Hi, please start on an electric unmanned work platform: a four-wheeled carrier with a flat deck, driven from a radio console that the operator wears (we buy the console). Rescue and demolition crews will put a generator, crane or loader module on it and send it where nobody should stand. Modules weigh up to 3 t. The ones they already own bolt down with M16 screws in two rows 630 mm apart, or hang on 50 mm pins.

It works in rubble, mud and rain. I want 600 V, because our chargers and generators are 600 V, 100 kW of drive, and three hours of light work on a charge. Loaded, it should pull 60 kN on dry ground, reach 35 km/h and turn round in a 10 m wide street. One wheel on a 200 mm block mustn't lift another off the ground, and a 350 mm lump has to pass between the wheels. It must stand on a 30 % slope with the power off. A stop button, a padlock or a lost radio link must take the drive away and bring the brakes on, and steering and brakes can't depend on the 600 V. For our low-loader it may be 2.55 m wide and 4.5 m long with the wheels straight, with the deck at 1.6 m at most and 8.5 t without a module. Cranes will lift it by its corners, module included. Crew will climb onto it, so allow 1,500 N on a foothold.

We'd build about twelve a year in our own shop and aim at a build cost near €250,000 each. There's no money for dedicated tooling. The crews have a forklift and hand tools, so the heavy units should come out with those.

# The design

**Loads that follow from the brief**

I take 7 t for the platform and 3 t for the module: 98 kN on four wheels, about 49 kN an axle, three times that in a jolt. Pulling 60 kN needs a grip of 60/98 = 0.61, which dry ground gives. Heavy plate is therefore no loss here; it makes grip.

**1. One motor and two gears for both pull and speed**

- On a 1,170 mm tyre, 60 kN is 35.1 kNm at the wheels. Through axles of 15.4:1 that is 2,270 Nm at the pinions, and 35 km/h is about 2,450 rpm there. One motor without gears would need both.
- A motor on each axle would still need about 1,140 Nm each, and a second inverter.
- I choose one 100 kW motor (735 Nm, 1,200 Nm peak) on a two-speed drop gearbox, 3.57:1 and 0.88:1. The pull then takes 2,270/3.57/0.96 = 660 Nm, inside the continuous rating before axle losses.
- The output shaft drives both axles through cardan shafts rated 4,400 Nm. Peak output is 1,200 × 3.57 × 0.96 = 4,110 Nm, so one shaft may carry it all.

**2. Both axles steer**

- With front steering alone and 35° at the inner wheel, the outer front corner runs on a radius of about 6.7 m. That needs a street of 13.3 m.
- With both axles steering, the turning centre moves to mid-wheelbase and the circle falls to about 8.5 m. The wheels can also be set parallel, to move diagonally.
- Each axle has one double-rod ram, 80/45 mm. At 90 bar it gives 3,436 mm² × 9 MPa = 31 kN. At 45 mm/s two rams take 18.6 l/min from a 19 l/min pump.
- At full lock a tyre's tread corner comes to about 440 mm from the centreline. This puts the chassis plates' outer faces at 370 mm.

**3. One axle rocks, and there are no springs**

- With both axles bolted, a 200 mm block lifts a wheel. Springs would let the deck sway under a crane module.
- The front axle is bolted and the rear one rocks ±8° in two bronze-bushed trunnion blocks: 1,900 × sin 8° = 264 mm across the track.
- The blocks are 90 mm plate, flame-cut and milled. A casting would need a pattern for 24 pieces a year. An R45 relief in each flank lets the ram's port pass with 16 mm to spare at full rock.
- The tail's wings and rear arches are cut higher than the front ones, for the rocking wheels.

**4. Two deep plates as the backbone**

- The side plates are 25 mm S355, 858 mm deep at the middle. With all 98 kN there, bending is 98 × 2.8/4 = 69 kNm on 6,130 cm³, or 11 MPa, and about 19 MPa just beside it, where a cable window and the belly beam's slot cut the section. Bending doesn't set the thickness. The M10 threads in the lower edges, the M12 threads in the faces and the tow eyes use it.
- Rolled channels would need uprights between belly and deck, and tow eyes welded on. Here one laser cut makes the axle arches, cable windows, tow eyes and the slots that place the cross members.
- Axle seats, trunnion pads and gearbox ledges are faced after welding, because welding pulls the frame. Seats and ledges carry 5 mm of stock for it.

**5. A deck that sends loads to the frame**

- M16 threads sit in the top rails, 315 mm each side of the middle, so bolted modules load rails and not covers. Twelve lugs take 50 mm pins and four at the nose take 12 t shackles.
- The corner lugs stand on wings of 65 mm plate, laid out for a 45° sling of which only two legs bear. At the permitted 8.5 t plus module a leg then pulls 11.5 × 9.81/2/cos 45° = 80 kN: 56 kN up, 28 kN inward and 49 kN lengthwise, which the edge rail takes.
- That bends the wings with up to 14 kNm where they are 75 mm deep. On 61 cm³ a wing sees 115 MPa with its neighbour's help and 230 MPa alone, against a yield of 325 MPa; 40 mm plate would see 370 MPa alone. The lugs see about 160 MPa at the foot, and welds of 8 mm throat at most 110 MPa.
- The covers are 12 mm plate with ribs, screwed down flush.

**6. Heavy units leave sideways**

- A battery between the side plates would compete with motor and gearbox, and on the deck it would take module space. It goes in the left side box, on rubber mounts, where a fork reaches it. Guides lead it in.
- Six 100 V, 110 Ah modules give 66 kWh, or 22 kW average over three hours.
- The electronics tray slides in above it. Pump, valves and 24 V batteries share one tray in the right box.
- A burst disc in the battery's floor vents through a duct under the vehicle.

**7. Stopping without the 600 V**

- Springs apply wet disc brakes in the axles; oil at 38 bar frees them. Eight faces × 0.1 × 33 kN × 72 mm = 1.9 kNm a side, times 4.18 in the hub = 8 kNm a wheel, or 54 kN at the ground. A 30 % slope asks 28 kN.
- Steering and brakes run from a 24 V power unit with its own batteries.
- Stop buttons, padlock switch, main switch and radio relay form a two-channel loop. Opening it removes motor torque, stops the pump, drops the battery contactors and vents the brakes.

**8. Cables and hoses that go in with their ends on**

- Most cables cross the side plates through split plates with slit grommets. Oil hoses drop into slotted guides and keep bends of at least 50 mm.
- Cables for the steering sensors, cameras and lamps run on hooks under the right top rail, away from the wheels.

**How it is made, at twelve a year**

- Plate up to 25 mm: laser-cut, tapped and welded. Lug wings, axle stools and seats, gearbox ledges and trunnion blocks: flame-cut, the wings and stools preheated before welding. Only 55 mm lie between the two wings at a corner, so the inner one is welded first and the outer one, bevelled, from its open side.
- Skins, doors and trays: 3 to 8 mm sheet, folded, with straight bends only.
- Supports: sawn bar. Bushes, tool bosses and pinion flanges: turned.
- Valve manifold: milled from 6061, so that five valve stations share drilled galleries instead of pipes.
- Bought: axles, gearbox, motor, cardan shafts, wheels, power unit, valves, battery modules and cased electronics. Developing our own axles would break the cost aim.

**Order of assembly and service**

1. Set up the chassis by its tabs and weld it; face the seats; drill, bore and paint.
2. Lower in gearbox and motor; hang the cardan shafts.
3. Dowel and bolt on both axles; join the flanges.
4. Fit the lower cable plates, radiator and coolant pump.
5. Fork in the battery; slide in the electronics and hydraulic trays.
6. Lay cables and hoses and close the cable plates over them; connect the switch boxes; fill, bleed, and test on 24 V, then on 600 V.
7. Fit belly plates, nose, tail and skid plate; screw on the switch boxes and deck edges; fit upper panels, doors and deck covers, then the wheels.

For service, doors and upper panels hang on hooks while their screws are out. Switch boxes are screwed to the chassis, so panels come off without a cable. The rear hatch reaches the coolant pump and filler.

**Check against the brief**

- 3 t module, M16 rows and 50 mm pins: row spacing and pin size met; deck load to be tested. The buyer must still give the holes' pitch along the rows (ours lie 320, 880 and 1,560 mm from the middle), the pins' spacing and the crane's moment, from which thread pull and tipping over the rocking axle have to be worked out.
- 600 V: met, six modules of 100 V. 100 kW: met by the motor's rating, but not shown for the battery, which must give 167 A plus losses; its maker has to confirm that current.
- Three hours: to be tested; it holds only while the average, 24 V loads included, stays below 22 kW, and that empties the battery fully. The usable share is needed for a true limit.
- 60 kN pull: met by calculation for short pulls, since 1,200 Nm give 108 kN before axle losses; to be tested on the ground. The continuous 735 Nm give 66 kN, so axle and rolling losses must be worked out to show whether the pull can be held.
- 35 km/h: met on the level, 40 km/h at 2,500 rpm; at 35 km/h 100 kW push with 10 kN before losses, a tenth of the weight.
- 10 m street: about 8.5 m by geometry; to be tested, since the tyres scrub at full lock.
- 200 mm block: met, 264 mm.
- 350 mm lump: met on unloaded tyres, with 411 mm under the kingpin caps and 485 mm under the skid plate; to be tested with 3 t aboard, when the tyres flatten. They may do so by 61 mm, to be checked against their loaded radius before release.
- 30 % slope: met by calculation at friction 0.1; to be tested.
- Stops, padlock, radio loss, and steering and braking on 24 V: to be tested on every machine.
- Width 2.31 m, length 3.97 m, deck 1.405 m: met.
- 8.5 t: met. The design mass is 7 t; a sum of the pieces comes nearer 7.5 t, dry and without cables, so it must be weighed.
- Crane lift: met by calculation, with 80 kN on each of two legs at the permitted 8.5 t plus module; to be tested. Until the corners have held a proof load, every lift needs tackle that shares the load.
- 1,500 N foothold: met; the steps are 6 mm sheet with a 42 mm lip, and the load at a tip, 205 mm out, gives 308 Nm on about 3 cm³, or 100 MPa.
- Forklift and hand tools: met for the battery and both trays. Motor and gearbox lift out through the deck, where forks alone don't reach them; a bought jib on the forks, which is to come with the platform but isn't in the model yet, replaces a crane. The two weigh about 480 kg together by their volumes, and the jib is rated 1 t at 1.2 m reach. To be tested with the crews' own forklift: its load plate must allow 0.6 t, jib included, at that reach and 2.6 m up. The axles come out downward; a way to raise and prop the platform for that is still to be laid out.
- Rubble, mud and rain: to be tested; the cased electronics are bought to IP67 and the drive bay drains.
- No dedicated tooling: met for the pieces, none of which needs a mould, die or pattern of its own. Tabs and slots replace a welding fixture for the frame: bulkheads, axle bridges and belly beams sit in the side plates with 0.5 mm of play, the end plates lie flush with the side plates' edges, and lines scribed by the laser place the rest. Of the 5 mm facing stock 4.5 mm are left for the welds' pull; the first frame has to show that this suffices.
- Own shop: not shown; the buyer must say whether it can face and bore a welded frame 3.8 m long.
- €250,000: not costed; that needs quotes for the bought units and a count of shop hours before release. Bought axles and drive units, cut and folded steel and the absence of moulds or patterns serve it.

A trade-off I accept: the ride is hard without springs. Two points stay open. The battery has no cooling of its own and cuts its current when hot, so how long it gives 100 kW must be calculated from the modules' heat. The tool bosses are reached only with nose or tail off; I have to ask the buyer whether any module hangs there.

I don't accept that only the oil in the rams holds the steering: a burst hose at 35 km/h would let the wheels swing. The controller takes the drive away and brings the brakes on when a kingpin sensor strays 3° from the angle that its command should have reached; the setting is to be tested. That stops the platform but doesn't hold its wheels, so this need is missed. Each ram needs lock valves on its ports, with shock valves inside them and a steering valve that drains both hoses when centred. The room on the ram at full rock has to be worked out, since its ports pass the trunnion blocks with only 16 mm to spare.

**Burst hoses come first**

The model that follows doesn't have the lock valves or the draining steering valves. They hold up its release.

design.py (build123d, millimetres) builds the pieces and their assembly, and ends with product, the parts list, where each made piece names the folder of its shop programs. Its other words: bodies: what moves as one, the first standing still; joins: how the copies of a body hold; joints: a tree, each at 0 in the pose drawn; stops: copies that meet at the end of a range; loops: pins that close a linkage; couples: gears, screws, belts and cables; rolls: how it runs on the floor; cables: drawn only; order: each copy with the way it comes from, and how far; show: about six seconds of the product at work; along: threaded on before the wire is fixed; carries: the load of its use; yearly: how many are made in a year; spec: the ratings, loads, sizes and flows of such a product; drives: what moves each axis; tools: tool points with their payload. Part 1 of 5:

FILE: design.py
"""An electric drive-by-wire platform with four driven and steered wheels. The nose is toward -y, the left side toward +x."""

import math
from copy import deepcopy
from functools import cache

from build123d import *


SUB = Mode.SUBTRACT
X, Y, Z = Vector(1, 0, 0), Vector(0, 1, 0), Vector(0, 0, 1)
SIDES = (1, -1)  # left, right
ENDS = (-1, 1)  # front, rear
CORNERS = [(s, e) for s in SIDES for e in ENDS]
COARSE = {3: 0.5, 4: 0.7, 5: 0.8, 6: 1, 8: 1.25, 10: 1.5, 12: 1.75, 16: 2, 20: 2.5}


def sin(a):
    return math.sin(math.radians(a))


def cos(a):
    return math.cos(math.radians(a))


def tan(a):
    return math.tan(math.radians(a))


def ring(d, count, start=0):
    return [(d / 2 * cos(start + 360 * k / count), d / 2 * sin(start + 360 * k / count)) for k in range(count)]


def both(*values):
    return [s * v for v in values for s in (-1, 1)]


def grid(xs, ys):
    return [(x, y) for x in xs for y in ys]


# ---- Running gear
AXLE_Y, TRACK = 1400, 1900
TYRE_R, TYRE_HALF, LUGS = 585, 203, 20  # 405/70-24
RIM_R, RIM_HALF, RIM_FLANGE_R = 305, 165, 330  # rim W13 x 24
STUD_CIRCLE, STUDS, STUD_START, HUB_PILOT = 275, 8, 10, 220  # wheel fixing 8 x M20 on 275, bore 221
KINGPIN_X = 770
WHEEL_OUT = TRACK / 2 - KINGPIN_X
HUB_FACE, DISC_T = WHEEL_OUT - 4, 14
HYPOID = 40  # the drive line and the rocking axis lie this far above the wheel centres
DRIVE_Z = TYRE_R + HYPOID
ROCK = 8  # the rear axle rocks, the front one is bolted
RAM_Y, RAM_Z, RAM_BALL, RAM_STROKE, RAM_PORT = 200, 190, 320, 90, 160
ARM_BALL = (-50, 185)  # from the kingpin
ROD_L = math.dist((RAM_BALL, RAM_Y), (KINGPIN_X + ARM_BALL[0], ARM_BALL[1]))
RAM_SET = 13
PAD_X, PAD_W, PAD_L, PAD_T, PAD_TOP = 260, 140, 220, 25, 95
PAD_BOLTS = grid(both(38), both(88))
PAD_DOWEL, PAD_DOWEL_D, PAD_DOWEL_L = (42, 0), 20, 50  # one in each pad of the bolted axle
KEEPER, KEEPER_T, DOWEL_FLOAT = (PAD_DOWEL[0], 18), 2, 0.3  # a screw beside it, whose wide washer shuts it into the pad's blind hole
JOURNAL_D, TRUNNION_Y = 90, (-190, 270)  # the trunnion blocks' spot faces, toward the axle
PINION_SEAT, PINION_FACE = 337, 430
FLANGE_D, FLANGE_T, FLANGE_BOLTS, CENTRING_D, SPIGOT_H = 150, 20, ring(130, 8, 22.5), 90, 2.3  # cardan flange DIN 150
SPIGOT_D = CENTRING_D - 0.05
SPLINE, SPLINE_CORNER = (8, 36, 42, 7), 0.5  # splines, minor and major diameter, width: ISO 14
HUB_MODULE, SUN, PLANET, ANNULUS, PLANETS = 2.5, 22, 24, 70, 4
HUB_GEARS, HUB_GEAR_W, PLANET_PIN, PLANET_BORE = 205, 60, 32, 40  # from the kingpin
PLANET_CIRCLE = HUB_MODULE * (SUN + PLANET)
HYPOID_TEETH = (13, 48)
ARM_FACE, ARM_R, BRAKE_R, BRAKE_WALL, PISTON_NOSE_R = 110, 68, 94, 176, 75
BRAKE_DISCS, BRAKE_DISC_T, BRAKE_PLATE_T, BRAKE_GAP = 4, 4, 3.5, 0.1  # drawn released
BRAKE_PITCH = BRAKE_DISC_T + BRAKE_PLATE_T + 2 * BRAKE_GAP
BRAKE_SPRING, BRAKE_SPRING_H = (180, 92, 6), 7.1  # DIN 2093 B 180, 11.1 high when free: 38 kN released, 33 kN applied
BRAKE_PORT = (157, 130, -30)
SENSOR_Z, SENSOR_PLUG = 192, (-44, 0, 204)  # from the kingpin

# ---- Motor and gearbox
BOX_MODULE, LOW, HIGH, FINAL = 5, (14, 50), (34, 30), 34
LAY_UP = BOX_MODULE * FINAL
INPUT_UP = LAY_UP + BOX_MODULE * sum(LOW) / 2
GEARBOX_HALF, OUTPUT_FACE, MOTOR_FACE = 150, 220, -175
GEARBOX_FOOT_Z, GEARBOX_FOOT_T, GEARBOX_BOLT = 800, 30, (235, 70)
SHIFT_X, SHIFT, DOG_MODULE, DOGS, DOG_W = 108, 48, 3, 24, 12
MOTOR_L, MOTOR_R, MOTOR_FLANGE_R, MOTOR_FLANGE_T = 455, 195, 225, 20
MOTOR_SPIGOT_D, MOTOR_SPIGOT_H = 350, 5
MOTOR_BOLTS, TAIL_BOLTS = ring(425, 8, 22.5), ring(240, 4, 45)
MOTOR_Z = DRIVE_Z + INPUT_UP
CARDAN_L, CARDAN_FLANGE_T, CROSS_Y = AXLE_Y - PINION_FACE - OUTPUT_FACE, 14, 70
MOUNT_D, MOUNT_H = 75, 50
CRADLE_T, CRADLE_Z, CRADLE_HALF = 10, 780, 280
TAIL_MOUNT = (240, MOTOR_FACE - MOTOR_L - 65)

# ---- Chassis
DECK_Z, HALF_W, BELLY_Z = 1405, 1100, 500
COVER_T, RAIL_T, BELLY_T = 12, 25, 10
RAIL_TOP = DECK_Z - COVER_T
FRAME_TOP, FRAME_Z = RAIL_TOP - RAIL_T, BELLY_Z + BELLY_T
FRAME_IN, SIDE_T, FRAME_END = 345, 25, 1890
FRAME_OUT = FRAME_IN + SIDE_T
ARCH_Y, ARCH_Z, ARCH_R = (1110, 1540), 885, 80
BULKHEAD_Y, BULKHEAD_T = 990, 25
BRIDGE_T, BRIDGE_END, BRIDGE_WINDOWS = 25, 1725, ((0, -75, 280, 100, 40), (0, 115, 280, 180, 50))
BRIDGE_RIB_T, BRIDGE_RIB_H, BRIDGE_RIB_Y = 20, 130, (-305, -150, 0, 230)  # from the axle toward the middle
UPPER_WINDOW, LOWER_WINDOW = (250, 1215, 390, 180), (350, 705, 220, 170)  # y, z, length, height
TOOL_PIN, TOOL_AT, BOSS_D, BOSS_L = 50, (1755, 1200), 100, 40  # tool pin 50 H8
TOP_RAIL, EDGE_RAIL, EDGE_RAIL_END = (290, 390), (830, 1070), 1715
CROSS_RAIL_W, CROSS_RAIL_Y = 100, (1230, 1840)
WING_T, WALL_Y, BOX_WING_Y, ARCH_WING_T, ARCH_WING_Y, WING_EDGE_Z = 16, 532, 765, 25, 1230, 1345
LEDGE_T, LEDGE_IN, LEDGE_FACED = 25, 200, 275
FACING_STOCK = 5  # axle seats and gearbox ledges are faced by this after welding
BLOCK_T, BLOCK_R, BLOCK_HALF, BLOCK_KNEE = 90, 90, 130, 200
PORT_UP = RAM_Z - HYPOID  # the ram's ports, over the rocking axis
RELIEF_R = 45  # in each flank of a trunnion block, about the middle of a port's inward swing: port, fitting and hose pass at full rock
RELIEF_AT = (RAM_PORT * cos(ROCK / 2) - PORT_UP * sin(ROCK / 2), RAM_PORT * sin(ROCK / 2) + PORT_UP * cos(ROCK / 2))
BLOCK_BOLTS, BLOCK_DOWELS, DOWEL_D, DOWEL_L = grid([0, *both(50, 100)], both(22.5)), grid(both(75), [0]), 16, 70  # in the block's foot
BLOCK_PAD = (280, 100, 17)  # faced to this after welding
SPOT_D, SPOT_DEPTH, END_FLOAT = 140, 3, 0.6  # the bush's flange lies in a spot face, from which the dowels are set
BLOCK_MID = BLOCK_T / 2 - SPOT_DEPTH
BLOCK_Y = (TRUNNION_Y[0] - BLOCK_MID, TRUNNION_Y[1] + BLOCK_MID)
BLOCK_UP = ARCH_Z - BLOCK_PAD[2] - DRIVE_Z
DOWEL_DEPTH = DOWEL_L - BRIDGE_T - BLOCK_PAD[2] + 4
FIXTURE_D, FIXTURE_HOLES = 8.5, grid(both(70), (80, 170))  # they hold the block for boring
BUSH_D, BUSH_L, BUSH_FLANGE_D, BUSH_FLANGE_T, GROOVE_W, GROOVE_DEPTH = 100, 60, 130, 5, 7, 1.5
WASHER_T, LARGE_WASHER_T = 3, 6  # ISO 7089 M20, DIN 7349 M12
STOOL_T, STOOL_TOP, STOP_W, STOP_L = 40, (-315, 190), 80, 100
STOOL_L = ARCH_Z - TYRE_R - PAD_TOP - PAD_T
STOP_H = ARCH_Z - DRIVE_Z - (PAD_TOP - HYPOID + PAD_X * sin(ROCK)) / cos(ROCK)
BEAM_Y, BEAM_T, BEAM_Z = 168, 25, (570, 620)  # on both sides of the gearbox; their top in the middle and at the ends
TAB_L, TAB_W, TAB_PLAY = 23, 50, 0.5  # the cross members' tabs sit in slots of the side plates, which place them for welding
BULKHEAD_TABS, BRIDGE_TABS, BEAM_TABS = (700, 1150), (-240, 350), (565,)  # z; from the axle toward the middle; z
TAB_SLOTS = [(BULKHEAD_Y - BULKHEAD_T / 2, z, BULKHEAD_T, TAB_W) for z in BULKHEAD_TABS] + [(AXLE_Y - y, ARCH_Z + BRIDGE_T / 2, TAB_W, BRIDGE_T) for y in BRIDGE_TABS]
TAB_SLOTS += [(BEAM_Y + BEAM_T / 2, z, BEAM_T, TAB_W) for z in BEAM_TABS]  # y, z, length, height
SKID_T, SKID_X, BELLY_SCREWS = 15, both(90, 290), (240, 465, 690, 915)
LUG_T, LUG_L, LUG_H, NOSE_LUG_H, LUG_X, LUG_Y = 25, 170, 136, 75, (860, 925), (950, 1550)
LUG_WING_T, LUG_WING_Y = 65, (LUG_Y[1], 1670)  # under each corner's lugs: 80 kN on a sling at 45 degrees stay under half the yield on both, and under the yield on one alone
ROOT_GAP = 2  # between a flame-cut wing and the rails' edges; a butt weld fills it
SHACKLE_PIN, SHACKLE_WELL = 35, (200, 70)  # shackle 12 t, EN 13889: its eyes of 76 clear the rail, in a well of the end cover
TOW_AT, TOW_R = (1855, 610), 50  # y, z; the side plates end in tow eyes at the tail
LAMP_WAY, CABLE_NOTCH = (-1760, 1325), (298, 1305)  # y, z in the side plates; x, z in the bulkheads
GROMMETS = {"Small grommet": (8, 12), "Grommet": (12, 16), "Lead grommet": (14, 20), "Large grommet": (20, 26), "Long grommet": (20, 26), "Hose grommet": (24, 30)}  # bore, hole
CABLE_PLATE, CABLE_PLATE_SCREWS, PARTING = (456, 206), grid(both(212), both(45)), 0.5  # over the upper windows, in halves
WINDOW_COVER, WINDOW_COVER_T, WINDOW_SCREWS = (276, 190), 3, grid(both(124), both(60))  # over the left lower windows
WALL_EARTHS, PLATE_EARTH = ((1048, 760), (915, 1220)), (-600, 1200)  # x, z on the box walls; y, z on the side plates

# ---- Nose and tail
SKIN_T, SKIN_R = 4, 5
FOOT_Y, FOOT_Z, FOOT_HALF, LEAN = 1775, 520, 450, 13.5
BROW_Z, BROW_HALF, BROW_LEAN, SWEEP = 1330, 480, 33, 17.5
TONGUE, SHOULDER, TONGUE_ARCH = (298, 695), (317, 810), (110, 709)  # x, z
WING_ROOT_Z, WING_TIP_Z = 1100, 1195
SLOT = ((555, 1265), (555, 1175), (995, 1243), (995, 1265))  # x, z
LAMP_PADS, PAD_BEHIND_T = ((525, 1225), (1030, 1255)), 10  # x, z; tapped pads behind thin sheet
TAIL_KNEE_X, TAIL_TIP_Z = 860, 1270  # the tail's wings clear the rocking wheels
TAIL_LAMP_AT, TAIL_WINDOW, TAIL_LAMP_L = (190, 1230), (130, 50), 190  # x, z
BUMPER_T, BUMPER_H, END_PLATE_T, END_PLATE_H = 15, 400, 25, 560
BUMPER_SCREWS = grid(both(150), [75]) + grid(both(250), [250, 360])
CAMERA_UP, CAMERA_STEM = 75, 45
BRACKET_T, BRACKET_BOLTS = 10, ((1840, 1050), (1850, 1170), (1850, 1290))

# ---- Deck and edges
COVER_HALF, SEAM = 1028, 4
COVER_SCREW_X = (315, 972)
COVER_SCREW_Y = {"centre": (both(480, 160),) * 2, "inner": ((590, 1150), (590, 1150)), "end": ((1310, 1830), (1310, 1450))}  # on top rail and edge rail
MODULE_Y = {"centre": both(320), "inner": [880], "end": [1560]}  # module fixings M16
RIB_L, RIB_H, RIB_T, RIB_Y = 540, 50, 8, {"centre": both(250), "inner": [575, 1040], "end": [1540]}
LIFTING_HOLES = {"centre": grid(both(200), both(100)), "inner": grid(both(450), (680, 1080)), "end": grid(both(200), (1440, 1640))}  # for eye bolts M12
HATCH, HATCH_SCREWS, HATCH_LEDGE_W = (0, 810, 550, 340), grid(both(220), both(150)), 60  # x, y, width, length: over radiator, pump and field module
AERIALS = {"Aerial": (-892, 420), "Video aerial": (-892, -420)}  # between the right lugs, which guard them
EDGE_CHAMFER, EDGE_Z, ARCH_KNEE_Y = 25, 1285, 1490
REAR_ARCH = ((1150, EDGE_Z), (1310, 1332), (1500, 1332), (1680, TAIL_TIP_Z))  # its lower edge
EDGE_SEAM = (790, 830)  # at the top and at the lower edge
EDGE_SCREW_X, EDGE_SCREW_Y = 1050, {"band": both(700, 240), "arch": (860, 1150, 1420, 1615)}

# ---- Side boxes; the right one is like the left
PANEL_X = HALF_W - 2 * SKIN_T
DOOR_HALF, DOOR_Z, DOOR_SCREWS = 540, (486, 1036), grid(both(513), (560, 770, 980))
POST_T, POST_W, POST_FOOT, POST_TOP = 10, 45, 500, 1125
FLAP, FLAP_T, FLAP_KNOB, FLAP_SCREW = (350, 545, 290, 95), 3, (262, 535), (470, 545)  # y, z, length, height
PANEL_HALF, PANEL_Z, PANEL_SEAM, TOP_SCREW = 830, (1042, EDGE_Z - SEAM), 190, (722, 1215)
POCKET, POCKET_DEPTH, POCKET_T = (368, 1202, 290, 128), 80, 3  # y, z, length, height
POCKET_X, POCKET_FOOT_T = PANEL_X - 2 - POCKET_DEPTH, 8  # the pocket is screwed to the box wall, so the panel comes off with no cable on it
POCKET_FOOT, POCKET_SCREWS = (945, 1080, *[POCKET[1] + z for z in both(74)]), grid((960, 995), [POCKET[1] + z for z in both(52)])  # x, z
SOCKET_Y, SWITCH_Y, BUTTON_Y = 285, 385, 465
RUB_HALF, RUB_H, RUB_T = 815, 95, 6
RUB_Z = PANEL_Z[0] + RUB_H / 2
RUB_SCREWS = (-795, -170, 140, 240, 795)
STEP_Z, STEP_T, STEP_L, STEP_W, STEP_LIP = (540, 685, 895), 6, 205, 190, 42
FLOOR_T, SHELF_T, SUPPORT_Y, SUPPORT_W, SUPPORT_H, BATTERY_SUPPORT_H = 10, 6, 400, 80, 50, 25
FLOOR_TOP = FRAME_Z + FLOOR_T
SUPPORT_TOP, SUPPORT_L = FLOOR_TOP + SUPPORT_H, PANEL_X - POST_T - FRAME_OUT
PANEL_HOOK_T, PANEL_HOOK_H, BARB, DOOR_HOOK, PANEL_HOOK = 6, 30, 8, (501, 912), (742, 1240)  # y, z; door and upper panel hang on them while their screws are out
HOOK_PLAY, HOOK_DROP = 16, 2  # each is pulled out by this, clear of its neighbours, before it is lifted; screwed on, its hooks stand this far over their seats
GENERATOR_Z = 960  # top of the two arms that take the generator module

# ---- Traction battery
BATTERY_X, BATTERY_HALF, BATTERY_W, BATTERY_H, BATTERY_WALL_T, BATTERY_FLOOR_T, BATTERY_EAR = 730, 485, 580, 414, 5, 10, 315
BATTERY_Z = FLOOR_TOP + BATTERY_SUPPORT_H + MOUNT_H
CASE_Z = BATTERY_Z + BATTERY_FLOOR_T
MODULE_L, MODULE_W, MODULE_H, MODULE_PITCH, MODULE_FOOT, TERMINAL_X, TERMINAL_H = 532, 150, 340, 152, 250, 215, 8
MODULE_AT = [(k - 2.5) * MODULE_PITCH for k in range(6)]
MODULE_RAIL_W, MODULE_RAIL_T, MONITOR_PLUG, MONITOR_H = 40, 20, (165, 40), 10
MODULE_Z = CASE_Z + MODULE_RAIL_T
BUSBAR_T, JUNCTION_SCREWS, JUNCTION_SOCKETS, JUNCTION_LID_SCREWS = 4, grid(both(120), both(MODULE_PITCH / 2)), (-70, -20, 40, 80), grid(both(90), both(35))
BATTERY_RIM_T, BATTERY_RIM_W, BATTERY_RIM = 15, 26, (BATTERY_W / 2 + 6, BATTERY_HALF + 6)
RIM_TOP = CASE_Z + BATTERY_H + BATTERY_RIM_T
LID_SCREWS = grid(both(BATTERY_RIM[0] - 9), [0, *both(160, 320, BATTERY_RIM[1] - 9)]) + grid([0, *both(145)], both(BATTERY_RIM[1] - 9))
GASKET_T, SPACER_T, SPACER_D, SPACER_GRIP = 3, 2, 10, 0.4  # the spacers let the lid squeeze the foam by a third
BATTERY_EARTH = (WALL_EARTHS[0][0] - BATTERY_X, 445)
VENT_D, VENT_FLANGE_D, VENT_H, VENT_SCREWS = 80, 124, 14, ring(100, 4, 45)  # the burst disc, under the middle of the floor
DUCT_D, DUCT_WALL, DUCT_SEAL_W, DUCT_SEAL_H, DUCT_SQUEEZE = 177.8, 5, 25, 16, 4  # tube to EN 10220; it leads a failed cell's gas under the vehicle
DUCT_H = BATTERY_Z - FLOOR_TOP - DUCT_SEAL_H + DUCT_SQUEEZE
GRILLE = [(BATTERY_X + 26 * k, 0, 14, length, 6) for k, length in enumerate((90, 130, 140, 130, 90), -2)]
BUFFER_AT, BUFFER_D, BUFFER_H, BUFFER_STUD = (445, 840), 60, 30, 20  # y, z; two on each side of the case, at its corners, hold its sway to 4 at 1 g
BUFFER_PAD_T = BATTERY_X - BATTERY_W / 2 - BUFFER_H - FRAME_OUT
BAR_X, BAR_T, BAR_H, BAR_SEAT_T, BAR_SEAT_L = BATTERY_X + BATTERY_W / 2 + BUFFER_H, 20, 80, 30, 60  # the outer two stand on a bar behind the door
BAR_SEAT_Y = WALL_Y - WING_T / 2 - BAR_SEAT_T / 2
BAR_SCREWS = grid(both(BAR_SEAT_Y), both(22))
DISCONNECT_UP, DISCONNECT_WINDOW, DISCONNECT_SCREWS = 387, (80, 32), grid(both(50), both(14))  # in the case's outer wall, behind the door
MOUNT_HOLE, LEAD_IN = 20, (45, 20)
BATTERY_GUIDE_Z, BATTERY_GUIDE_T, BATTERY_GUIDE_END, BATTERY_LIFT = BATTERY_Z + 17, 25, 1020, 20  # the guides lead the floor while a fork holds it lifted

# ---- Trays and what stands on them
TRAY_T, H_TRAY_T, TRAY_HALF, UNIT_FOOT = 6, 8, 490, 6
E_TRAY_X, E_TRAY_Z, E_TRAY_SCREWS = (385, 1005), 1100, grid((425, 880), both(475))
H_TRAY_X, H_TRAY_SCREWS = (-1070, -395), grid((-450, -1020), both(SUPPORT_Y))
E_TOP, H_TOP, TRAY_EARTH = E_TRAY_Z + TRAY_T, SUPPORT_TOP + H_TRAY_T, (WALL_EARTHS[1][0], 440)
# Cased units: where it stands, its size, its cooling fins, and its ports as (side, place on that side, height, diameter)
UNITS = {
    "Inverter": ((580, -290, E_TOP), (300, 330, 130), 0, {"U": (-X, -110, 89, 30), "V": (-X, -60, 89, 30), "W": (-X, -10, 89, 30), "water out": (-X, 50, 60, 22), "water in": (-X, 110, 60, 22),
                                                         "resolver": (-X, 80, 108, 16), "plus": (Y, -70, 70, 32), "minus": (Y, -20, 70, 32), "control": (X, 60, 90, 20), "enable": (X, 110, 90, 16)}),
    "Distribution unit": ((620, 170, E_TOP), (300, 160, 130), 0, {"plus": (-Y, -110, 70, 32), "minus": (-Y, -60, 70, 32), "control": (-Y, -10, 70, 20), "battery plus": (-Y, 40, 70, 32), "battery minus": (-Y, 90, 70, 32),
                                                                  "sockets": (-Y, 125, 100, 16), "generator": (-X, 14, 90, 32), "converter": (X, 45, 45, 20), "charge": (X, 0, 96, 32)}),
    "Converter": ((600, 362, E_TOP), (300, 200, 110), 0, {"in": (X, -55, 45, 20), "plus": (-X, -58, 85, 26), "minus": (-X, -28, 85, 26), "water out": (-X, 6, 50, 22), "water in": (-X, 50, 50, 22)}),
    "Controller": ((900, -358, E_TOP), (170, 200, 50), 9, {"supply": (Y, 30, 26, 20), "radio": (Y, 0, 26, 20), "bus": (Y, -30, 26, 20), "battery": (Y, -58, 26, 20), "distribution": (-X, 30, 26, 20), "trunk": (-X, -30, 26, 24)}),
    "Receiver": ((925, 290, E_TOP), (120, 100, 50), 0, {"bus": (-Y, -20, 30, 16), "relay": (-Y, 25, 30, 16), "aerial": (Y, -28, 30, 16)}),
    "Fuse box": ((-975, 256, H_TOP), (140, 260, 90), 0, {"field": (Y, 0, 55, 20), "minus": (-Y, 34, 55, 26), "control": (-Y, -34, 55, 20), "converter plus": (Z, (0, 48), 90, 26), "converter minus": (Z, (0, 78), 90, 26),
                                                        "plus": (Z, (0, -10), 90, 26), "pump plus": (Z, (0, -45), 90, 26), "pump minus": (Z, (0, -80), 90, 26)}),
    "Field module": ((620, 1000, -FRAME_IN), (400, 110, 45), 0, {"power": (-X, 0, 22, 30), **{(row, k): (row * Y, 34 * (k - 4.5), 25, 18) for row in (1, -1) for k in range(10)}}),  # on the right side plate: y, z, x
    "Video transmitter": ((-740, 1120, -FRAME_IN), (160, 110, 45), 0, {"front": (Y, -40, 18, 16), "rear": (Y, 0, 18, 16), "supply": (Y, 40, 25, 16), "aerial": (X, 0, 25, 16)}),  # likewise
}
BOARD_AT, BOARD_SIZE, BOARD_T, BOARD_HOLES, STANDOFF_H, STANDOFF_STUD = (900, 0), (120, 140), 1.6, grid(both(54), both(64)), 10, 6
HEADER_Y, HEADER_H = 52, 12
# The stop board's headers and the glands before them: x on the board, its edge, the cable's diameter
TERMINALS = {"supply": (-48, 1, 8), "right stop": (-30, 1, 6), "main switch": (-11, 1, 6), "left stop": (8, 1, 6), "lock-out": (27, 1, 6), "receiver": (46, 1, 6),
             "contactors": (-48, -1, 6), "sockets": (-32, -1, 6), "enable": (-15, -1, 6), "valves": (5, -1, 8), "pump": (23, -1, 6), "controller": (43, -1, 8)}
BOARD_CASE, CASE_WALL, CASE_FLOOR, CASE_LID_T, CASE_GLAND_Z = (136, 180, 75), 4, 8, 5, 58
CASE_FEET, CASE_POSTS = grid(both(76), both(65)), grid(both(59), both(81))
LEAD_AT, LEAD_SIZE, LEAD_DRAW, TIE_Y = ((-680, 160), (-680, 350)), (350, 175, 225), 4, (50, 460)
SEAT_SCREWS = grid([LEAD_AT[0][0] + x for x in both(186)], [y for _, y in LEAD_AT])
POWER_AT, POWER_BOLTS = (-740, -70), grid(both(35), both(85))
MANIFOLD_AT, MANIFOLD_SIZE, MANIFOLD_BOLTS = (-590, -335), (70, 270, 90), grid(both(26), (-10, 115))
BRAKE_VALVES, STEERING_VALVES, DUMP_VALVE = (-92, -42), (8, 58), 108  # y of the stations: front, rear
VALVE_Y = (*BRAKE_VALVES, *STEERING_VALVES, DUMP_VALVE)
VALVE_PORTS = {"P": (0, -10.4), "A": (-8.8, 0), "T": (0, 10.4), "B": (8.7, 0)}  # mounting face ISO 4401-03: clockwise, seen onto the manifold
VALVE_PIN, VALVE_PIN_D, PIN_HOLE_D, PIN_HOLE_DEPTH = (11.5, -16.25), 3, 4, 4  # its locating pin G
VALVE_BOLTS, VALVE_GRIP, SHOCK_H = grid([-21.5], both(15.5)) + grid([19], both(16.25)), 40, 40
PORT_Z, GALLERY_Z, SLANT = {"A": 50, "B": 76}, {"P": 32, "T": 16}, {"P": -9, "T": 9}  # ports M14 x 1.5, ISO 9974
GALLERY = {way: ((MANIFOLD_SIZE[2] - z) * tan(SLANT[way]), z) for way, z in GALLERY_Z.items()}
FEED_PORTS = {"pump": (100, "P"), "accumulator": (50, "P"), "brake charge": (6, "P"), "brake feed": (-60, "P"), "tank": (-105, "T")}  # y and gallery
WORK_PORTS = grid(STEERING_VALVES, "AB") + grid(BRAKE_VALVES, "A")
# Filter and accumulators: where each stands, its screws, and the ports that look up from its foot
FILTER_AT, FILTER_BOLTS, FILTER_INLET = (-858, -205), [(-42, 22), (40, -24)], (58, 0)
ACCUMULATOR_AT, ACCUMULATOR_BOLTS, ACCUMULATOR_PORT = (-965, -270), [(-70, 70), (70, -70)], (102, 0)
BRAKE_STORE_AT, BRAKE_STORE_BOLTS, BRAKE_STORE_PORTS = (-940, -425), [(-72, -20), (108, 0)], grid([76], (25, -25))
FOOT_H, NIPPLE_H = 50, 20
HOSE_D, HOSE_END = 12, 50  # compact wire-braid hose DN 6, 225 bar, least radius 50; it runs straight through each crimped end
RADIATOR_Z, RADIATOR_BOLTS, RADIATOR_WINDOW = 1130, grid(both(180), both(210)), (440, 340)
HOSE_LANES = {("brake", "A"): (-195, 640), ("steering", "A"): (-270, 660), ("steering", "B"): (-240, 680)}  # x, z
GUIDE_T, GUIDE_Y, GUIDE_TOP, GUIDE_SLOT, HOOK_T, HOOK_Y = 10, 560, 700, 13, 10, (-1040, -900, -500, 0, 900, 1050)
GUIDE_HOLES = list(HOSE_LANES.values())
PUMP_AT, PUMP_BOLTS = (560, 950), both(55)
SPIGOT, WATER_HOSE = 16, 24  # the coolant hoses' bore and outside


def nose_y(z, behind=0):
    """How far from the middle the nose's face, or a plane behind it, lies at height z."""
    return FOOT_Y + (z - FOOT_Z) * tan(LEAN) - behind / cos(LEAN)


def slope(z):
    """How far up the nose's face height z is."""
    return (z - FOOT_Z) / cos(LEAN)


def nose_half(up):
    return FOOT_HALF + (BROW_HALF - FOOT_HALF) * up / slope(BROW_Z)


def unit_screws(name):
    w, l, _ = UNITS[name][1]
    return grid(both(w / 2 - 11), both(l / 2 - 11))


def abreast(name, key):
    """y and z of a port on a unit's inner side."""
    (_, y, z), _, _, ports = UNITS[name]
    return y + ports[key][1], z + ports[key][2]


def shifted(at, spots):
    return [(at[0] + x, at[1] + y) for x, y in spots]


def tapped(d, spots, t, pitch=None):
    """Threads through a plate that lies on z = 0: (diameter, pitch, mouth, way in, depth, blind)."""
    return [(d, pitch or COARSE[d], Vector(x, y, t), -Z, t, False) for x, y in spots]


def blind(d, mouths, way, depth, pitch=None):
    return [(d, pitch or COARSE[d], Vector(p), way, depth, True) for p in mouths]


def rail_screws(rail):
    return [(COVER_SCREW_X[rail], y) for y in [*COVER_SCREW_Y["centre"][rail], *both(*COVER_SCREW_Y["inner"][rail], *COVER_SCREW_Y["end"][rail])]]


def cover_screws(cover):
    return [(x, y) for rail in (0, 1) for x, y in grid(both(COVER_SCREW_X[rail]), COVER_SCREW_Y[cover][rail])]


def window_screws(window, spots, e):
    return shifted((e * window[0], window[1]), spots)


def under_bridge(spots):
    return [p for y in BLOCK_Y for p in shifted((0, y), spots)]


# Ways through the cable plates: y, z, grommet
CABLE_WAYS = {**{key: (y, 1275, "Small grommet") for key, y in (("valves", 124), ("pump", 148), ("control", 218), ("stop", 238), ("switch", 258), ("aerial", 278))}, "trunk": (98, 1275, "Grommet"),
              "generator": (*abreast("Distribution unit", "generator"), "Large grommet"), "resolver": (*abreast("Inverter", "resolver"), "Small grommet"),
              **{key: (*abreast("Converter", key), "Lead grommet") for key in ("plus", "minus")}, **{key: (*abreast("Inverter", key), "Large grommet") for key in "UVW"},
              **{f"{unit} {key}".lower(): (*abreast(unit, "water " + key), "Hose grommet") for unit in ("Converter", "Inverter") for key in ("in", "out")}}
ACROSS_BAY = ("pump", "generator", "control", "stop", "switch", "aerial", "plus", "minus")
# Each plate's side, its end and its ways
CABLE_PLATES = {"Cable plate": (1, 1, ("trunk", "valves", *ACROSS_BAY, "converter out", "converter in")), "Right cable plate": (-1, 1, ACROSS_BAY),
                "Front cable plate": (1, -1, (*"UVW", "inverter out", "resolver", "inverter in"))}
E_UNITS, H_UNITS = ("Inverter", "Distribution unit", "Converter", "Controller", "Receiver"), ("Fuse box",)
BAY_UNITS = ("Field module", "Video transmitter")
E_UNIT_SCREWS = [p for name in E_UNITS for p in shifted(UNITS[name][0], unit_screws(name))]
H_UNIT_SCREWS = [p for name in H_UNITS for p in shifted(UNITS[name][0], unit_screws(name))] + shifted(POWER_AT, POWER_BOLTS) + shifted(FILTER_AT, FILTER_BOLTS)
H_UNIT_SCREWS += shifted(ACCUMULATOR_AT, ACCUMULATOR_BOLTS) + shifted(BRAKE_STORE_AT, BRAKE_STORE_BOLTS)

THREADS = {
    "Side plate": tapped(12, [(e * y, z) for e in ENDS for y, z in BRACKET_BOLTS], SIDE_T) + tapped(8, shifted(PUMP_AT, grid([0], PUMP_BOLTS)), SIDE_T)
    + tapped(6, [p for name in BAY_UNITS for p in shifted(UNITS[name][0], unit_screws(name))], SIDE_T) + blind(10, [(y, FRAME_Z, SIDE_T / 2) for y in both(*BELLY_SCREWS)], Y, 20)
    + tapped(8, [p for e in ENDS for p in window_screws(UPPER_WINDOW, CABLE_PLATE_SCREWS, e)], SIDE_T) + tapped(6, [PLATE_EARTH, *[p for e in ENDS for p in window_screws(LOWER_WINDOW, WINDOW_SCREWS, e)]], SIDE_T),
    "Belly beam": blind(12, [(x, BELLY_Z, BEAM_T / 2) for x in SKID_X], Y, 24),
    "Box wall": tapped(6, WALL_EARTHS, WING_T),
    "Bulkhead": tapped(8, shifted((0, RADIATOR_Z), RADIATOR_BOLTS), BULKHEAD_T),
    "End plate": tapped(12, BUMPER_SCREWS, END_PLATE_T),
    **{name: tapped(20, [(0, CAMERA_UP)], BUMPER_T, 1.5) for name in ("Bumper plate", "Rear bumper plate")},
    "Top rail": tapped(10, rail_screws(0), RAIL_T) + tapped(16, grid(COVER_SCREW_X[:1], [*MODULE_Y["centre"], *both(*MODULE_Y["inner"], *MODULE_Y["end"])]), RAIL_T),
    "Edge rail": tapped(10, rail_screws(1), RAIL_T) + tapped(8, grid([EDGE_SCREW_X], [*EDGE_SCREW_Y["band"], *both(*EDGE_SCREW_Y["arch"])]), RAIL_T),
    "Gearbox ledge": tapped(20, grid(GEARBOX_BOLT[:1], both(GEARBOX_BOLT[1])), LEDGE_T),
    "Motor ledge": tapped(12, [(TAIL_MOUNT[0], 0)], LEDGE_T),
    "Axle seat": tapped(20, PAD_BOLTS, PAD_T) + tapped(8, [KEEPER], PAD_T),
    "Trunnion block": blind(20, [(x, BLOCK_UP, BLOCK_MID + z) for x, z in BLOCK_BOLTS], -Y, 40),
    "Pinion flange": [(12, COARSE[12], Vector(x, y, PINION_FACE - PINION_SEAT), -Z, FLANGE_T, False) for x, y in FLANGE_BOLTS],
    "Lamp pad": tapped(6, [(0, 0)], PAD_BEHIND_T),
    "Door post": tapped(8, [(0, z) for y, z in DOOR_SCREWS if y > 0] + [(0, RUB_Z)], POST_T),
    "Hook rest": tapped(8, [TOP_SCREW], POST_T),
    "Pocket foot": tapped(8, POCKET_SCREWS, POCKET_FOOT_T),
    "Buffer pad": blind(10, [(0, 0, BUFFER_PAD_T)], -Z, BUFFER_STUD + 4),
    "Bar seat": blind(10, [(0, z, 0) for y, z in BAR_SCREWS if y > 0], -Z, 24),
    "Buffer bar": tapped(10, grid(both(BUFFER_AT[0]), [0]), BAR_T),
    "Flap pad": tapped(8, [(0, 0)], PAD_BEHIND_T),
    "Battery support": tapped(12, [(BATTERY_X + x, 0) for x in both(BATTERY_EAR)], BATTERY_SUPPORT_H),
    "Tray support": blind(10, [(-x, 0, SUPPORT_H) for x, y in H_TRAY_SCREWS if y > 0], -Z, 16),
    "Generator arm": blind(16, [(x, 0, SUPPORT_H) for x in (500, 950)], -Z, 28),
    **{f"{cover.title()} cover": tapped(12, spots, COVER_T) for cover, spots in LIFTING_HOLES.items()},
    "Hatch": tapped(12, grid(both(120), [0]), COVER_T),
    "Hatch ledge": tapped(10, [(x, y) for x, y in HATCH_SCREWS if y > 0], COVER_T),
    "Tray ledge": tapped(8, [(x, 0) for x, y in E_TRAY_SCREWS if y > 0], WING_T),
    "Battery floor": tapped(6, [BATTERY_EARTH], BATTERY_FLOOR_T),
    "Module rail": blind(8, [(0, y, MODULE_RAIL_T) for y in MODULE_AT], -Z, 10),
    "Battery rim": blind(6, [(x, y, BATTERY_RIM_T) for x, y in LID_SCREWS], -Z, 8),
    "Electronics tray": tapped(6, [*E_UNIT_SCREWS, *shifted(BOARD_AT, CASE_FEET), TRAY_EARTH], TRAY_T),
    "Hydraulic tray": tapped(6, H_UNIT_SCREWS + SEAT_SCREWS, H_TRAY_T) + tapped(8, grid([LEAD_AT[0][0]], TIE_Y), H_TRAY_T),
    "Manifold": blind(5, [(x, station + y, MANIFOLD_SIZE[2]) for station in VALVE_Y for x, y in VALVE_BOLTS], -Z, 12) + blind(8, [(x, y, 0) for x, y in MANIFOLD_BOLTS], Z, 19)
    + blind(14, [(MANIFOLD_SIZE[0] / 2, y, PORT_Z[way]) for y, way in WORK_PORTS], -X, 13, 1.5) + blind(14, [(-MANIFOLD_SIZE[0] / 2, y, GALLERY_Z[way]) for y, way in FEED_PORTS.values()], X, 13, 1.5)
    + [h for e in ENDS for h in blind(14, [(x, e * MANIFOLD_SIZE[1] / 2, z) for x, z in GALLERY.values()], -e * Y, 13, 1.5)],
}
THREADS["Trunnion block"] += [(10, 1, Vector(0, -BLOCK_R, BUSH_L / 2), Y, 10, True)]
GREASE_D = 5
# Countersunk holes for ISO 10642: thread, places, plate thickness
SUNK = {"Centre cover": (10, cover_screws("centre"), COVER_T), "Inner cover": (10, cover_screws("inner"), COVER_T), "End cover": (10, cover_screws("end"), COVER_T),
        "Belly plate": (10, grid(both(FRAME_IN + SIDE_T / 2), BELLY_SCREWS), BELLY_T), "Skid plate": (12, grid(SKID_X, both(BEAM_Y + BEAM_T / 2)), SKID_T), "Hatch": (10, HATCH_SCREWS, COVER_T),
        "Bumper plate": (12, BUMPER_SCREWS, BUMPER_T), "Rear bumper plate": (12, BUMPER_SCREWS, BUMPER_T)}
CLEAR = {4: 4.5, 5: 5.5, 6: 6.6, 8: 9, 10: 11, 12: 13.5, 16: 17.5, 20: 22}
SINK = 2.24  # a countersink's diameter over its screw's
RUN_OUT = 3  # pitches of drilled hole below a blind thread
DRILL_POINT = 118


# ---------------------------------------------------------------- Features; each works on the part that is being built
def box_corners(x0, x1, y0, y1):
    return [(x0, y0), (x1, y0), (x1, y1), (x0, y1)]


def mirrored(half):
    """A whole outline from its right half."""
    return [*half, *[(-x, y) for x, y in reversed(half) if x]]


def plate(t, corners, holes=(), windows=(), on=Plane.XY, r=0, mode=Mode.ADD):
    """Extrudes an outline with round holes (d, places) and windows (x, y, width, height, radius)."""
    with BuildSketch(on) as outline:
        Polygon(*corners, align=None)
        if r:
            fillet(outline.vertices(), r)
        for d, spots in holes:
            with Locations(*spots):
                Circle(d / 2, mode=SUB)
        for x, y, w, h, radius in windows:
            with Locations((x, y)):
                RectangleRounded(w, h, radius, mode=SUB)
    extrude(outline.sketch, t, dir=on.z_dir, mode=mode)


def block(x0, x1, y0, y1, z0, z1, r=0, mode=Mode.ADD):
    plate(z1 - z0, box_corners(x0, x1, y0, y1), on=Plane.XY.offset(z0), r=r, mode=mode)


def pins(d, length, spots=((0, 0),), on=Plane.XY, mode=Mode.ADD, flats=False):
    """Round or hexagonal bosses, or holes, that rise from a plane."""
    with BuildSketch(on) as section:
        with Locations(*spots):
            RegularPolygon(d / 2, 6, major_radius=False) if flats else Circle(d / 2)
    extrude(section.sketch, length, dir=on.z_dir, mode=mode)


def tabs(t, spots):
    """A cross member's tabs, on both edges that meet the side plates."""
    for s, at in grid(SIDES, spots):
        block(*sorted((s * (FRAME_IN - 5), s * (FRAME_IN + TAB_L))), at - TAB_W / 2, at + TAB_W / 2, 0, t)


def facing(point, way):
    return Plane(origin=Vector(point), z_dir=way)


def turn(profile, on=Plane.XY, mode=Mode.ADD):
    """Revolves an outline of (height, radius) about the plane's normal."""
    with BuildSketch(Plane(on.origin, x_dir=on.z_dir, z_dir=on.z_dir.cross(on.x_dir))) as section:
        Polygon(*profile, align=None)
    return revolve(section.sketch, Axis(on.origin, on.z_dir), mode=mode)


def ball(r, at=(0, 0, 0), mode=Mode.ADD):
    with Locations(at):
        Sphere(r, mode=mode)


def drilled(d, depth):
    """A drill's outline, with its point."""
    return [(0, 0), (0, d / 2), (depth, d / 2), (depth + d / 2 / tan(DRILL_POINT / 2), 0)]


def tap(name):
    cuts = []
    for d, pitch, at, way, depth, is_blind in THREADS[name]:
        below = [(depth, (d - pitch) / 2), *drilled(d - pitch, depth + RUN_OUT * pitch)[2:]] if is_blind else [(depth, 0)]
        cuts.append(turn([(0, 0), (0, d / 2), (depth, d / 2), *below], facing(at, way), Mode.PRIVATE))
    add(cuts, mode=SUB)


def countersink(name):
    d, spots, t = SUNK[name]
    hole, top = CLEAR[d] / 2, SINK * d / 2
    add([turn([(0, 0), (0, top), (top - hole, hole), (t, hole), (t, 0)], facing((x, y, t), -Z), Mode.PRIVATE) for x, y in spots], mode=SUB)


def hinge(on, t, a, b, angle, r):
    """The axis of a bend along the edge a to b of a counter-clockwise outline, and the plane of the flange beyond it, with x from b to a."""
    a, b = on.from_local_coords(a), on.from_local_coords(b)
    along = (a - b).normalized()
    axis = Axis(a + on.z_dir * (t + r if angle > 0 else -r), along * math.copysign(1, angle))
    origin = axis.position + (b - axis.position).rotate(Axis((0, 0, 0), axis.direction), abs(angle))
    return axis, Plane(origin, x_dir=along, z_dir=on.z_dir.rotate(Axis((0, 0, 0), axis.direction), abs(angle)))


def bend(on, t, a, b, angle, r, width=0, holes=()):
    """Bends the sheet up (or down) at an edge, adds a flange of that width, and gives the flange's plane."""
    axis, flange = hinge(on, t, a, b, angle, r)
    start = on.from_local_coords(b)
    with BuildSketch(Plane(start, x_dir=flange.x_dir, z_dir=flange.x_dir.cross(on.z_dir))) as section:
        Rectangle(math.dist(a, b), t, align=Align.MIN)
    revolve(section.sketch, axis, abs(angle))
    if width:
        plate(t, box_corners(0, math.dist(a, b), 0, width), holes, on=flange)
    return flange


def setback(angle, t=SKIN_T, r=SKIN_R):
    """How far before a sharp outer corner its bend begins."""
    return (r + t) * tan(angle / 2)


def spline(length, on, play=0.0, mode=Mode.ADD):
    with BuildSketch(on) as section:
        Polygon(*spline_outline(play), align=None)
        Circle((SPLINE[1] + play) / 2)  # it centres on the minor diameter
    extrude(section.sketch, length, dir=on.z_dir, mode=mode)


def spline_outline(play=0.0):
    count, minor, major, width = SPLINE
    side = (width + play) / 2
    root, tip = (math.sqrt(((d + play) / 2) ** 2 - side ** 2) for d in (minor, major))
    flank = [(root, side), (tip - SPLINE_CORNER, side), (tip, side - SPLINE_CORNER)]
    tooth = [(x, -y) for x, y in flank] + flank[::-1]
    return [(x * cos(a) - y * sin(a), x * sin(a) + y * cos(a)) for a in range(0, 360, 360 // count) for x, y in tooth]


def teeth(module, count, width, on=Plane.XY, phase=0.0, internal=False, mode=Mode.ADD):
    """Involute teeth of 20 degrees; phase is in pitches. internal gives the room inside a ring gear."""
    pitch_r = module * count / 2
    base = pitch_r * cos(20)
    root, tip = (pitch_r - 0.75 * module, pitch_r + 1.25 * module) if internal else (pitch_r - 1.25 * module, pitch_r + 0.85 * module)
    thick = module * (math.pi / 2 + (0.08 if internal else -0.08))

    def point(r, k, side):
        press = math.acos(min(base / r, 1))
        a = 2 * math.pi * (k + phase) / count + side * (thick / 2 / pitch_r + tan(20) - math.radians(20) - math.tan(press) + press)
        return r * math.cos(a), r * math.sin(a)

    edges = []
    for k in range(count):
        edges += [Edge.make_three_point_arc(*[point(r, k, -1) for r in (root, pitch_r, tip)]), Edge.make_line(point(tip, k, -1), point(tip, k, 1)),
                  Edge.make_three_point_arc(*[point(r, k, 1) for r in (tip, pitch_r, root)]), Edge.make_line(point(root, k, 1), point(root, k + 1, -1))]
    with BuildSketch(on) as section:
        add(Face(Wire(edges)))
    extrude(section.sketch, width, dir=on.z_dir, mode=mode)


def across(x=0, y=0, z=0):
    """A plane whose normal is +x."""
    return Plane((x, y, z), x_dir=Y, z_dir=X)


def along(y=0, z=0, x=0):
    """A plane whose normal is +y; its x points up."""
    return Plane((x, y, z), x_dir=Z, z_dir=Y)


# ---------------------------------------------------------------- Chassis, welded from S355 plate
def make_side_plate():
    foot, knee = FOOT_Z + 10, FOOT_Z + (FRAME_END - nose_y(FOOT_Z, SKIN_T + BUMPER_T)) / tan(LEAN)
    with BuildPart() as part:
        with BuildSketch() as outline:
            Polygon(*mirrored([(ARCH_Y[0], FRAME_Z), (ARCH_Y[0], ARCH_Z), (ARCH_Y[1], ARCH_Z), (ARCH_Y[1], foot), (nose_y(foot, SKIN_T + BUMPER_T), foot), (FRAME_END, knee), (FRAME_END, FRAME_TOP)]), align=None)
            fillet([v for v in outline.vertices() if abs(v.Y - ARCH_Z) < 1], ARCH_R)
            with Locations((TOW_AT[0] - TOW_R, TOW_AT[1])):
                SlotCenterToCenter(2 * TOW_R, 2 * TOW_R)
            with Locations(TOW_AT):
                Circle(SHACKLE_PIN / 2 + 0.5, mode=SUB)
            for y, z, length, height in (UPPER_WINDOW, LOWER_WINDOW):  # ways for cables and hoses
                with Locations(*grid(both(y), [z])):
                    RectangleRounded(length, height, 30, mode=SUB)
            with Locations(*grid(both(TOOL_AT[0]), TOOL_AT[1:])):
                Circle(TOOL_PIN / 2 + 1, mode=SUB)
            for y, z, length, height in TAB_SLOTS:
                with Locations(*grid(both(y), [z])):
                    Rectangle(length + 2 * TAB_PLAY, height + 2 * TAB_PLAY, mode=SUB)
            with Locations(LAMP_WAY):
                Circle(GROMMETS["Long grommet"][1] / 2, mode=SUB)
        extrude(amount=SIDE_T)
        tap("Side plate")
    return part.part

def make_bulkhead():
    with BuildPart() as part:
        with BuildSketch() as outline:
            Polygon(*mirrored([(0, 840), (285, 840), (285, FRAME_Z), (FRAME_IN, FRAME_Z), (FRAME_IN, CABLE_NOTCH[1]), CABLE_NOTCH, (CABLE_NOTCH[0], FRAME_TOP)]), align=None)
            fillet([v for v in outline.vertices() if abs(v.Y - 840) < 1 and abs(v.X) > 1], 30)
            with Locations((0, RADIATOR_Z)):  # cooling air
                RectangleRounded(*RADIATOR_WINDOW, 40, mode=SUB)
        extrude(amount=BULKHEAD_T)
        tabs(BULKHEAD_T, BULKHEAD_TABS)
        tap("Bulkhead")
    return part.part


def make_axle_bridge():
    with BuildPart() as part:
        plate(BRIDGE_T, box_corners(-FRAME_IN, FRAME_IN, AXLE_Y - BRIDGE_END, AXLE_Y - BULKHEAD_Y), [(CLEAR[20], under_bridge(BLOCK_BOLTS)), (DOWEL_D, under_bridge(BLOCK_DOWELS))], BRIDGE_WINDOWS)
        tabs(BRIDGE_T, BRIDGE_TABS)
    return part.part


def make_bridge_rib():
    with BuildPart() as part:
        plate(BRIDGE_RIB_T, mirrored([(FRAME_IN - 15, 0), (FRAME_IN, 15), (FRAME_IN, BRIDGE_RIB_H)]))  # the corners clear the bridge's welds and drain it
    return part.part


def make_trunnion_pad():
    w, l, t = BLOCK_PAD
    with BuildPart() as part:
        plate(t, box_corners(*both(w / 2, l / 2)), [(CLEAR[20], BLOCK_BOLTS), (DOWEL_D, BLOCK_DOWELS)], r=10)
    return part.part


def make_belly_beam():
    with BuildPart() as part:
        plate(BEAM_T, mirrored([(FRAME_IN, BELLY_Z), (FRAME_IN, BEAM_Z[1]), (120, BEAM_Z[0])]))
        tabs(BEAM_T, BEAM_TABS)
        tap("Belly beam")
    return part.part


def make_end_plate():
    with BuildPart() as part:
        plate(END_PLATE_T, box_corners(-FRAME_IN, FRAME_IN, 15, END_PLATE_H), [(30, [(0, CAMERA_UP)])])
        tap("End plate")
    return part.part


def make_top_rail():
    with BuildPart() as part:
        plate(RAIL_T, box_corners(*TOP_RAIL, -FRAME_END, FRAME_END))
        tap("Top rail")
    return part.part


def make_edge_rail():
    with BuildPart() as part:
        plate(RAIL_T, box_corners(*EDGE_RAIL, -EDGE_RAIL_END, EDGE_RAIL_END), [(50, [(-x, -y) for x, y in AERIALS.values()])])  # room for the aerials' nuts
        tap("Edge rail")
    return part.part


def make_cross_rail():
    with BuildPart() as part:
        plate(RAIL_T, box_corners(-TOP_RAIL[0], TOP_RAIL[0], -CROSS_RAIL_W / 2, CROSS_RAIL_W / 2))
    return part.part


def wing_top(gap=0):
    """Notched for the two rails."""
    out, inner = EDGE_RAIL[0] - gap, TOP_RAIL[1] + gap
    return [(EDGE_RAIL[1], FRAME_TOP), (out, FRAME_TOP), (out, RAIL_TOP), (inner, RAIL_TOP), (inner, FRAME_TOP), (FRAME_OUT, FRAME_TOP)]


def make_box_wall():
    with BuildPart() as part:
        edge = PANEL_X - POST_T
        plate(WING_T, [(FRAME_OUT, FRAME_Z), (edge, FRAME_Z), (edge, POST_TOP), (PANEL_X, POST_TOP), (PANEL_X, WING_EDGE_Z), *wing_top()], [(CLEAR[8], POCKET_SCREWS)])
        tap("Box wall")
    return part.part


def make_box_wing():
    with BuildPart() as part:
        low = PANEL_Z[0] + SHELF_T
        plate(WING_T, [(FRAME_OUT, low), (PANEL_X, low), (PANEL_X, WING_EDGE_Z), *wing_top()])
    return part.part


def make_arch_wing():
    with BuildPart() as part:
        plate(ARCH_WING_T, [(FRAME_OUT, 1220), (700, 1325), (EDGE_RAIL[0], WING_EDGE_Z), (EDGE_RAIL[1], WING_EDGE_Z), *wing_top()])
    return part.part


def make_lug_wing():
    """As deep as the rocking, steered tyre allows; its heel bears against a rib of the bridge."""
    with BuildPart() as part:
        plate(LUG_WING_T, [(FRAME_OUT, 1010), (400, 1010), (480, 1190), (580, 1270), (720, 1318), (880, WING_EDGE_Z), (EDGE_RAIL[1], WING_EDGE_Z), *wing_top(ROOT_GAP)])
    return part.part


def make_box_floor():
    with BuildPart() as part:
        half = WALL_Y - WING_T / 2
        plate(FLOOR_T, box_corners(FRAME_OUT, PANEL_X - POST_T, -half, half), [(20, grid([450], both(250)))], GRILLE)  # drain holes, and the mouth of the battery's vent duct
    return part.part


def make_shoulder_floor():
    with BuildPart() as part:
        half = (BOX_WING_Y - WALL_Y) / 2
        plate(SHELF_T, box_corners(FRAME_OUT, PANEL_X, -half, half))
    return part.part


def make_door_post():
    edge = DOOR_HALF - abs(DOOR_SCREWS[0][0])
    inner = edge - POST_W
    notches = [(DOOR_HOOK[0] + PANEL_HOOK_T / 2 + 4, DOOR_HOOK[1] - HOOK_DROP, DOOR_HOOK[1] + PANEL_HOOK_H + BARB + 4),  # for the door's hook, and for the buffer bar
               (WALL_Y - WING_T / 2, *[BUFFER_AT[1] + z for z in both(BAR_H / 2 + 3)])]
    with BuildPart() as part:
        plate(POST_T, [*box_corners(inner, edge, POST_FOOT, POST_TOP), *[p for y, low, high in notches for p in ((inner, high), (y - POST_Y, high), (y - POST_Y, low), (inner, low))]])
        tap("Door post")
    return part.part


def make_hook_rest():  # welded on its inner side, so that the panel lies flat on it
    wing = BOX_WING_Y - WING_T / 2
    with BuildPart() as part:
        plate(POST_T, box_corners(TOP_SCREW[0] - 15, wing, TOP_SCREW[1] - 30, PANEL_HOOK[1] - HOOK_DROP))
        tap("Hook rest")
    return part.part


def make_buffer_pad():
    with BuildPart() as part:
        block(*both(BUFFER_D / 2, BUFFER_D / 2), 0, BUFFER_PAD_T)
        tap("Buffer pad")
    return part.part


def make_bar_seat():
    with BuildPart() as part:
        block(*both(BAR_SEAT_T / 2, BAR_H / 2), -BAR_SEAT_L, 0)
        tap("Bar seat")
    return part.part


def make_buffer_bar():
    with BuildPart() as part:
        plate(BAR_T, box_corners(*both(BAR_SEAT_Y + 12, BAR_H / 2)), [(CLEAR[10], BAR_SCREWS)], r=6)
        tap("Buffer bar")
    return part.part


def make_vent_duct():
    return washer(DUCT_D - 2 * DUCT_WALL, DUCT_D, DUCT_H)


def support(name, height=SUPPORT_H):
    with BuildPart() as part:
        block(FRAME_OUT, FRAME_OUT + SUPPORT_L, *both(SUPPORT_W / 2), 0, height)
        tap(name)
    return part.part


def make_battery_support():
    return support("Battery support", BATTERY_SUPPORT_H)


def make_tray_support():
    return support("Tray support")


def make_generator_arm():
    return support("Generator arm")


def make_battery_guide():
    """Flush with the door post; its foot stops the battery over its mounts."""
    wall, face, stop = WALL_Y - WING_T / 2, DOOR_HALF - POST_W, BATTERY_X - BATTERY_EAR - 32
    with BuildPart() as part:
        plate(BATTERY_GUIDE_T, [(FRAME_OUT, wall), (FRAME_OUT, face - 50), (stop, face - 50), (stop, face), (BATTERY_GUIDE_END - 40, face), (BATTERY_GUIDE_END, face + 15), (BATTERY_GUIDE_END, wall)])
    return part.part


def make_tray_ledge():
    with BuildPart() as part:
        plate(WING_T, box_corners(FRAME_OUT + 20, E_TRAY_X[1], -18, WALL_Y - WING_T / 2 - abs(E_TRAY_SCREWS[0][1])))
        tap("Tray ledge")
    return part.part


def make_gearbox_ledge():
    with BuildPart() as part:
        plate(LEDGE_T + FACING_STOCK, mirrored_y([(LEDGE_IN, 115), (FRAME_IN, 135)]))
        block(0, LEDGE_FACED, *both(135), LEDGE_T, LEDGE_T + FACING_STOCK, mode=SUB)
        tap("Gearbox ledge")
    return part.part


def make_motor_ledge():
    with BuildPart() as part:
        plate(LEDGE_T, mirrored_y([(LEDGE_IN, 45), (FRAME_IN, 80)]))
        tap("Motor ledge")
    return part.part


def make_hose_guide():
    """A finished hose drops in through its slot, and a slit grommet is pushed in round it."""
    with BuildPart() as part:
        plate(GUIDE_T, [(-FRAME_IN, 600), (-155, 615), (-155, GUIDE_TOP), (-FRAME_IN, GUIDE_TOP)], [(GROMMETS["Grommet"][1], GUIDE_HOLES)])
        for x, z in GUIDE_HOLES:
            block(x - GUIDE_SLOT / 2, x + GUIDE_SLOT / 2, z, GUIDE_TOP, 0, GUIDE_T, mode=SUB)
    return part.part


def cable_plate(name, half):
    """The lower (-1) or upper (1) half. The seam runs through every way, so that cables are laid in with their plugs on."""
    _, e, keys = CABLE_PLATES[name]
    y, z, (length, height), gap = e * UPPER_WINDOW[0], UPPER_WINDOW[1], CABLE_PLATE, half * PARTING / 2
    ways = sorted((*CABLE_WAYS[key][:2], GROMMETS[CABLE_WAYS[key][2]][1]) for key in keys)
    ends = [(y + end * length / 2, z, 80) for end in ENDS]
    seam = [(ends[0][0], z + gap)]
    for (ya, za, da), (yb, zb, db) in zip([ends[0], *ways], [*ways, ends[1]]):
        if za != zb:
            seam += grid([(ya + da / 2 + yb - db / 2) / 2 - math.copysign(1, zb - za) * gap], (za + gap, zb + gap))
    outline = [*seam, (ends[1][0], z + gap), (ends[1][0], z + half * height / 2), (ends[0][0], z + half * height / 2)]
    with BuildPart() as part:
        plate(GUIDE_T, outline[::half], [(CLEAR[8], window_screws(UPPER_WINDOW, CABLE_PLATE_SCREWS, e)), *[(d, [(way_y, way_z)]) for way_y, way_z, d in ways]])
    return part.part


def make_cable_plate():
    return cable_plate("Cable plate", -1)


def make_cable_plate_top():
    return cable_plate("Cable plate", 1)


def make_right_cable_plate():
    return cable_plate("Right cable plate", -1)


def make_right_cable_plate_top():
    return cable_plate("Right cable plate", 1)


def make_front_cable_plate():
    return cable_plate("Front cable plate", -1)


def make_front_cable_plate_top():
    return cable_plate("Front cable plate", 1)


def make_window_cover():
    with BuildPart() as part:
        plate(WINDOW_COVER_T, box_corners(*both(WINDOW_COVER[0] / 2, WINDOW_COVER[1] / 2)), [(CLEAR[6], WINDOW_SCREWS)], r=10)
    return part.part


def make_cable_hook():
    x, z = -CABLE_NOTCH[0], CABLE_NOTCH[1] + 8
    with BuildPart() as part:
        plate(HOOK_T, [(-FRAME_IN, z - 70), (x, z - 14), (x, z + 44), (x - 12, z + 44), (x - 12, z), (-FRAME_IN + 14, z), (-FRAME_IN + 14, z + 44), (-FRAME_IN, z + 44)])
    return part.part


def mirrored_y(half):
    return [*[(x, -y) for x, y in half], *reversed(half)]


def make_axle_stool():
    """Slightly shorter than the seat at its foot; its head reaches from rib to rib of the bridge."""
    foot = PAD_L / 2 - 10
    with BuildPart() as part:
        plate(STOOL_T, [(-foot, 0), (foot, 0), (STOOL_TOP[1], STOOL_L), (STOOL_TOP[0], STOOL_L)])
    return part.part


def make_axle_seat():
    with BuildPart() as part:
        plate(PAD_T, box_corners(-PAD_W / 2, PAD_W / 2, -PAD_L / 2, PAD_L / 2), [(PAD_DOWEL_D, [PAD_DOWEL])], r=15)
        tap("Axle seat")
    return part.part
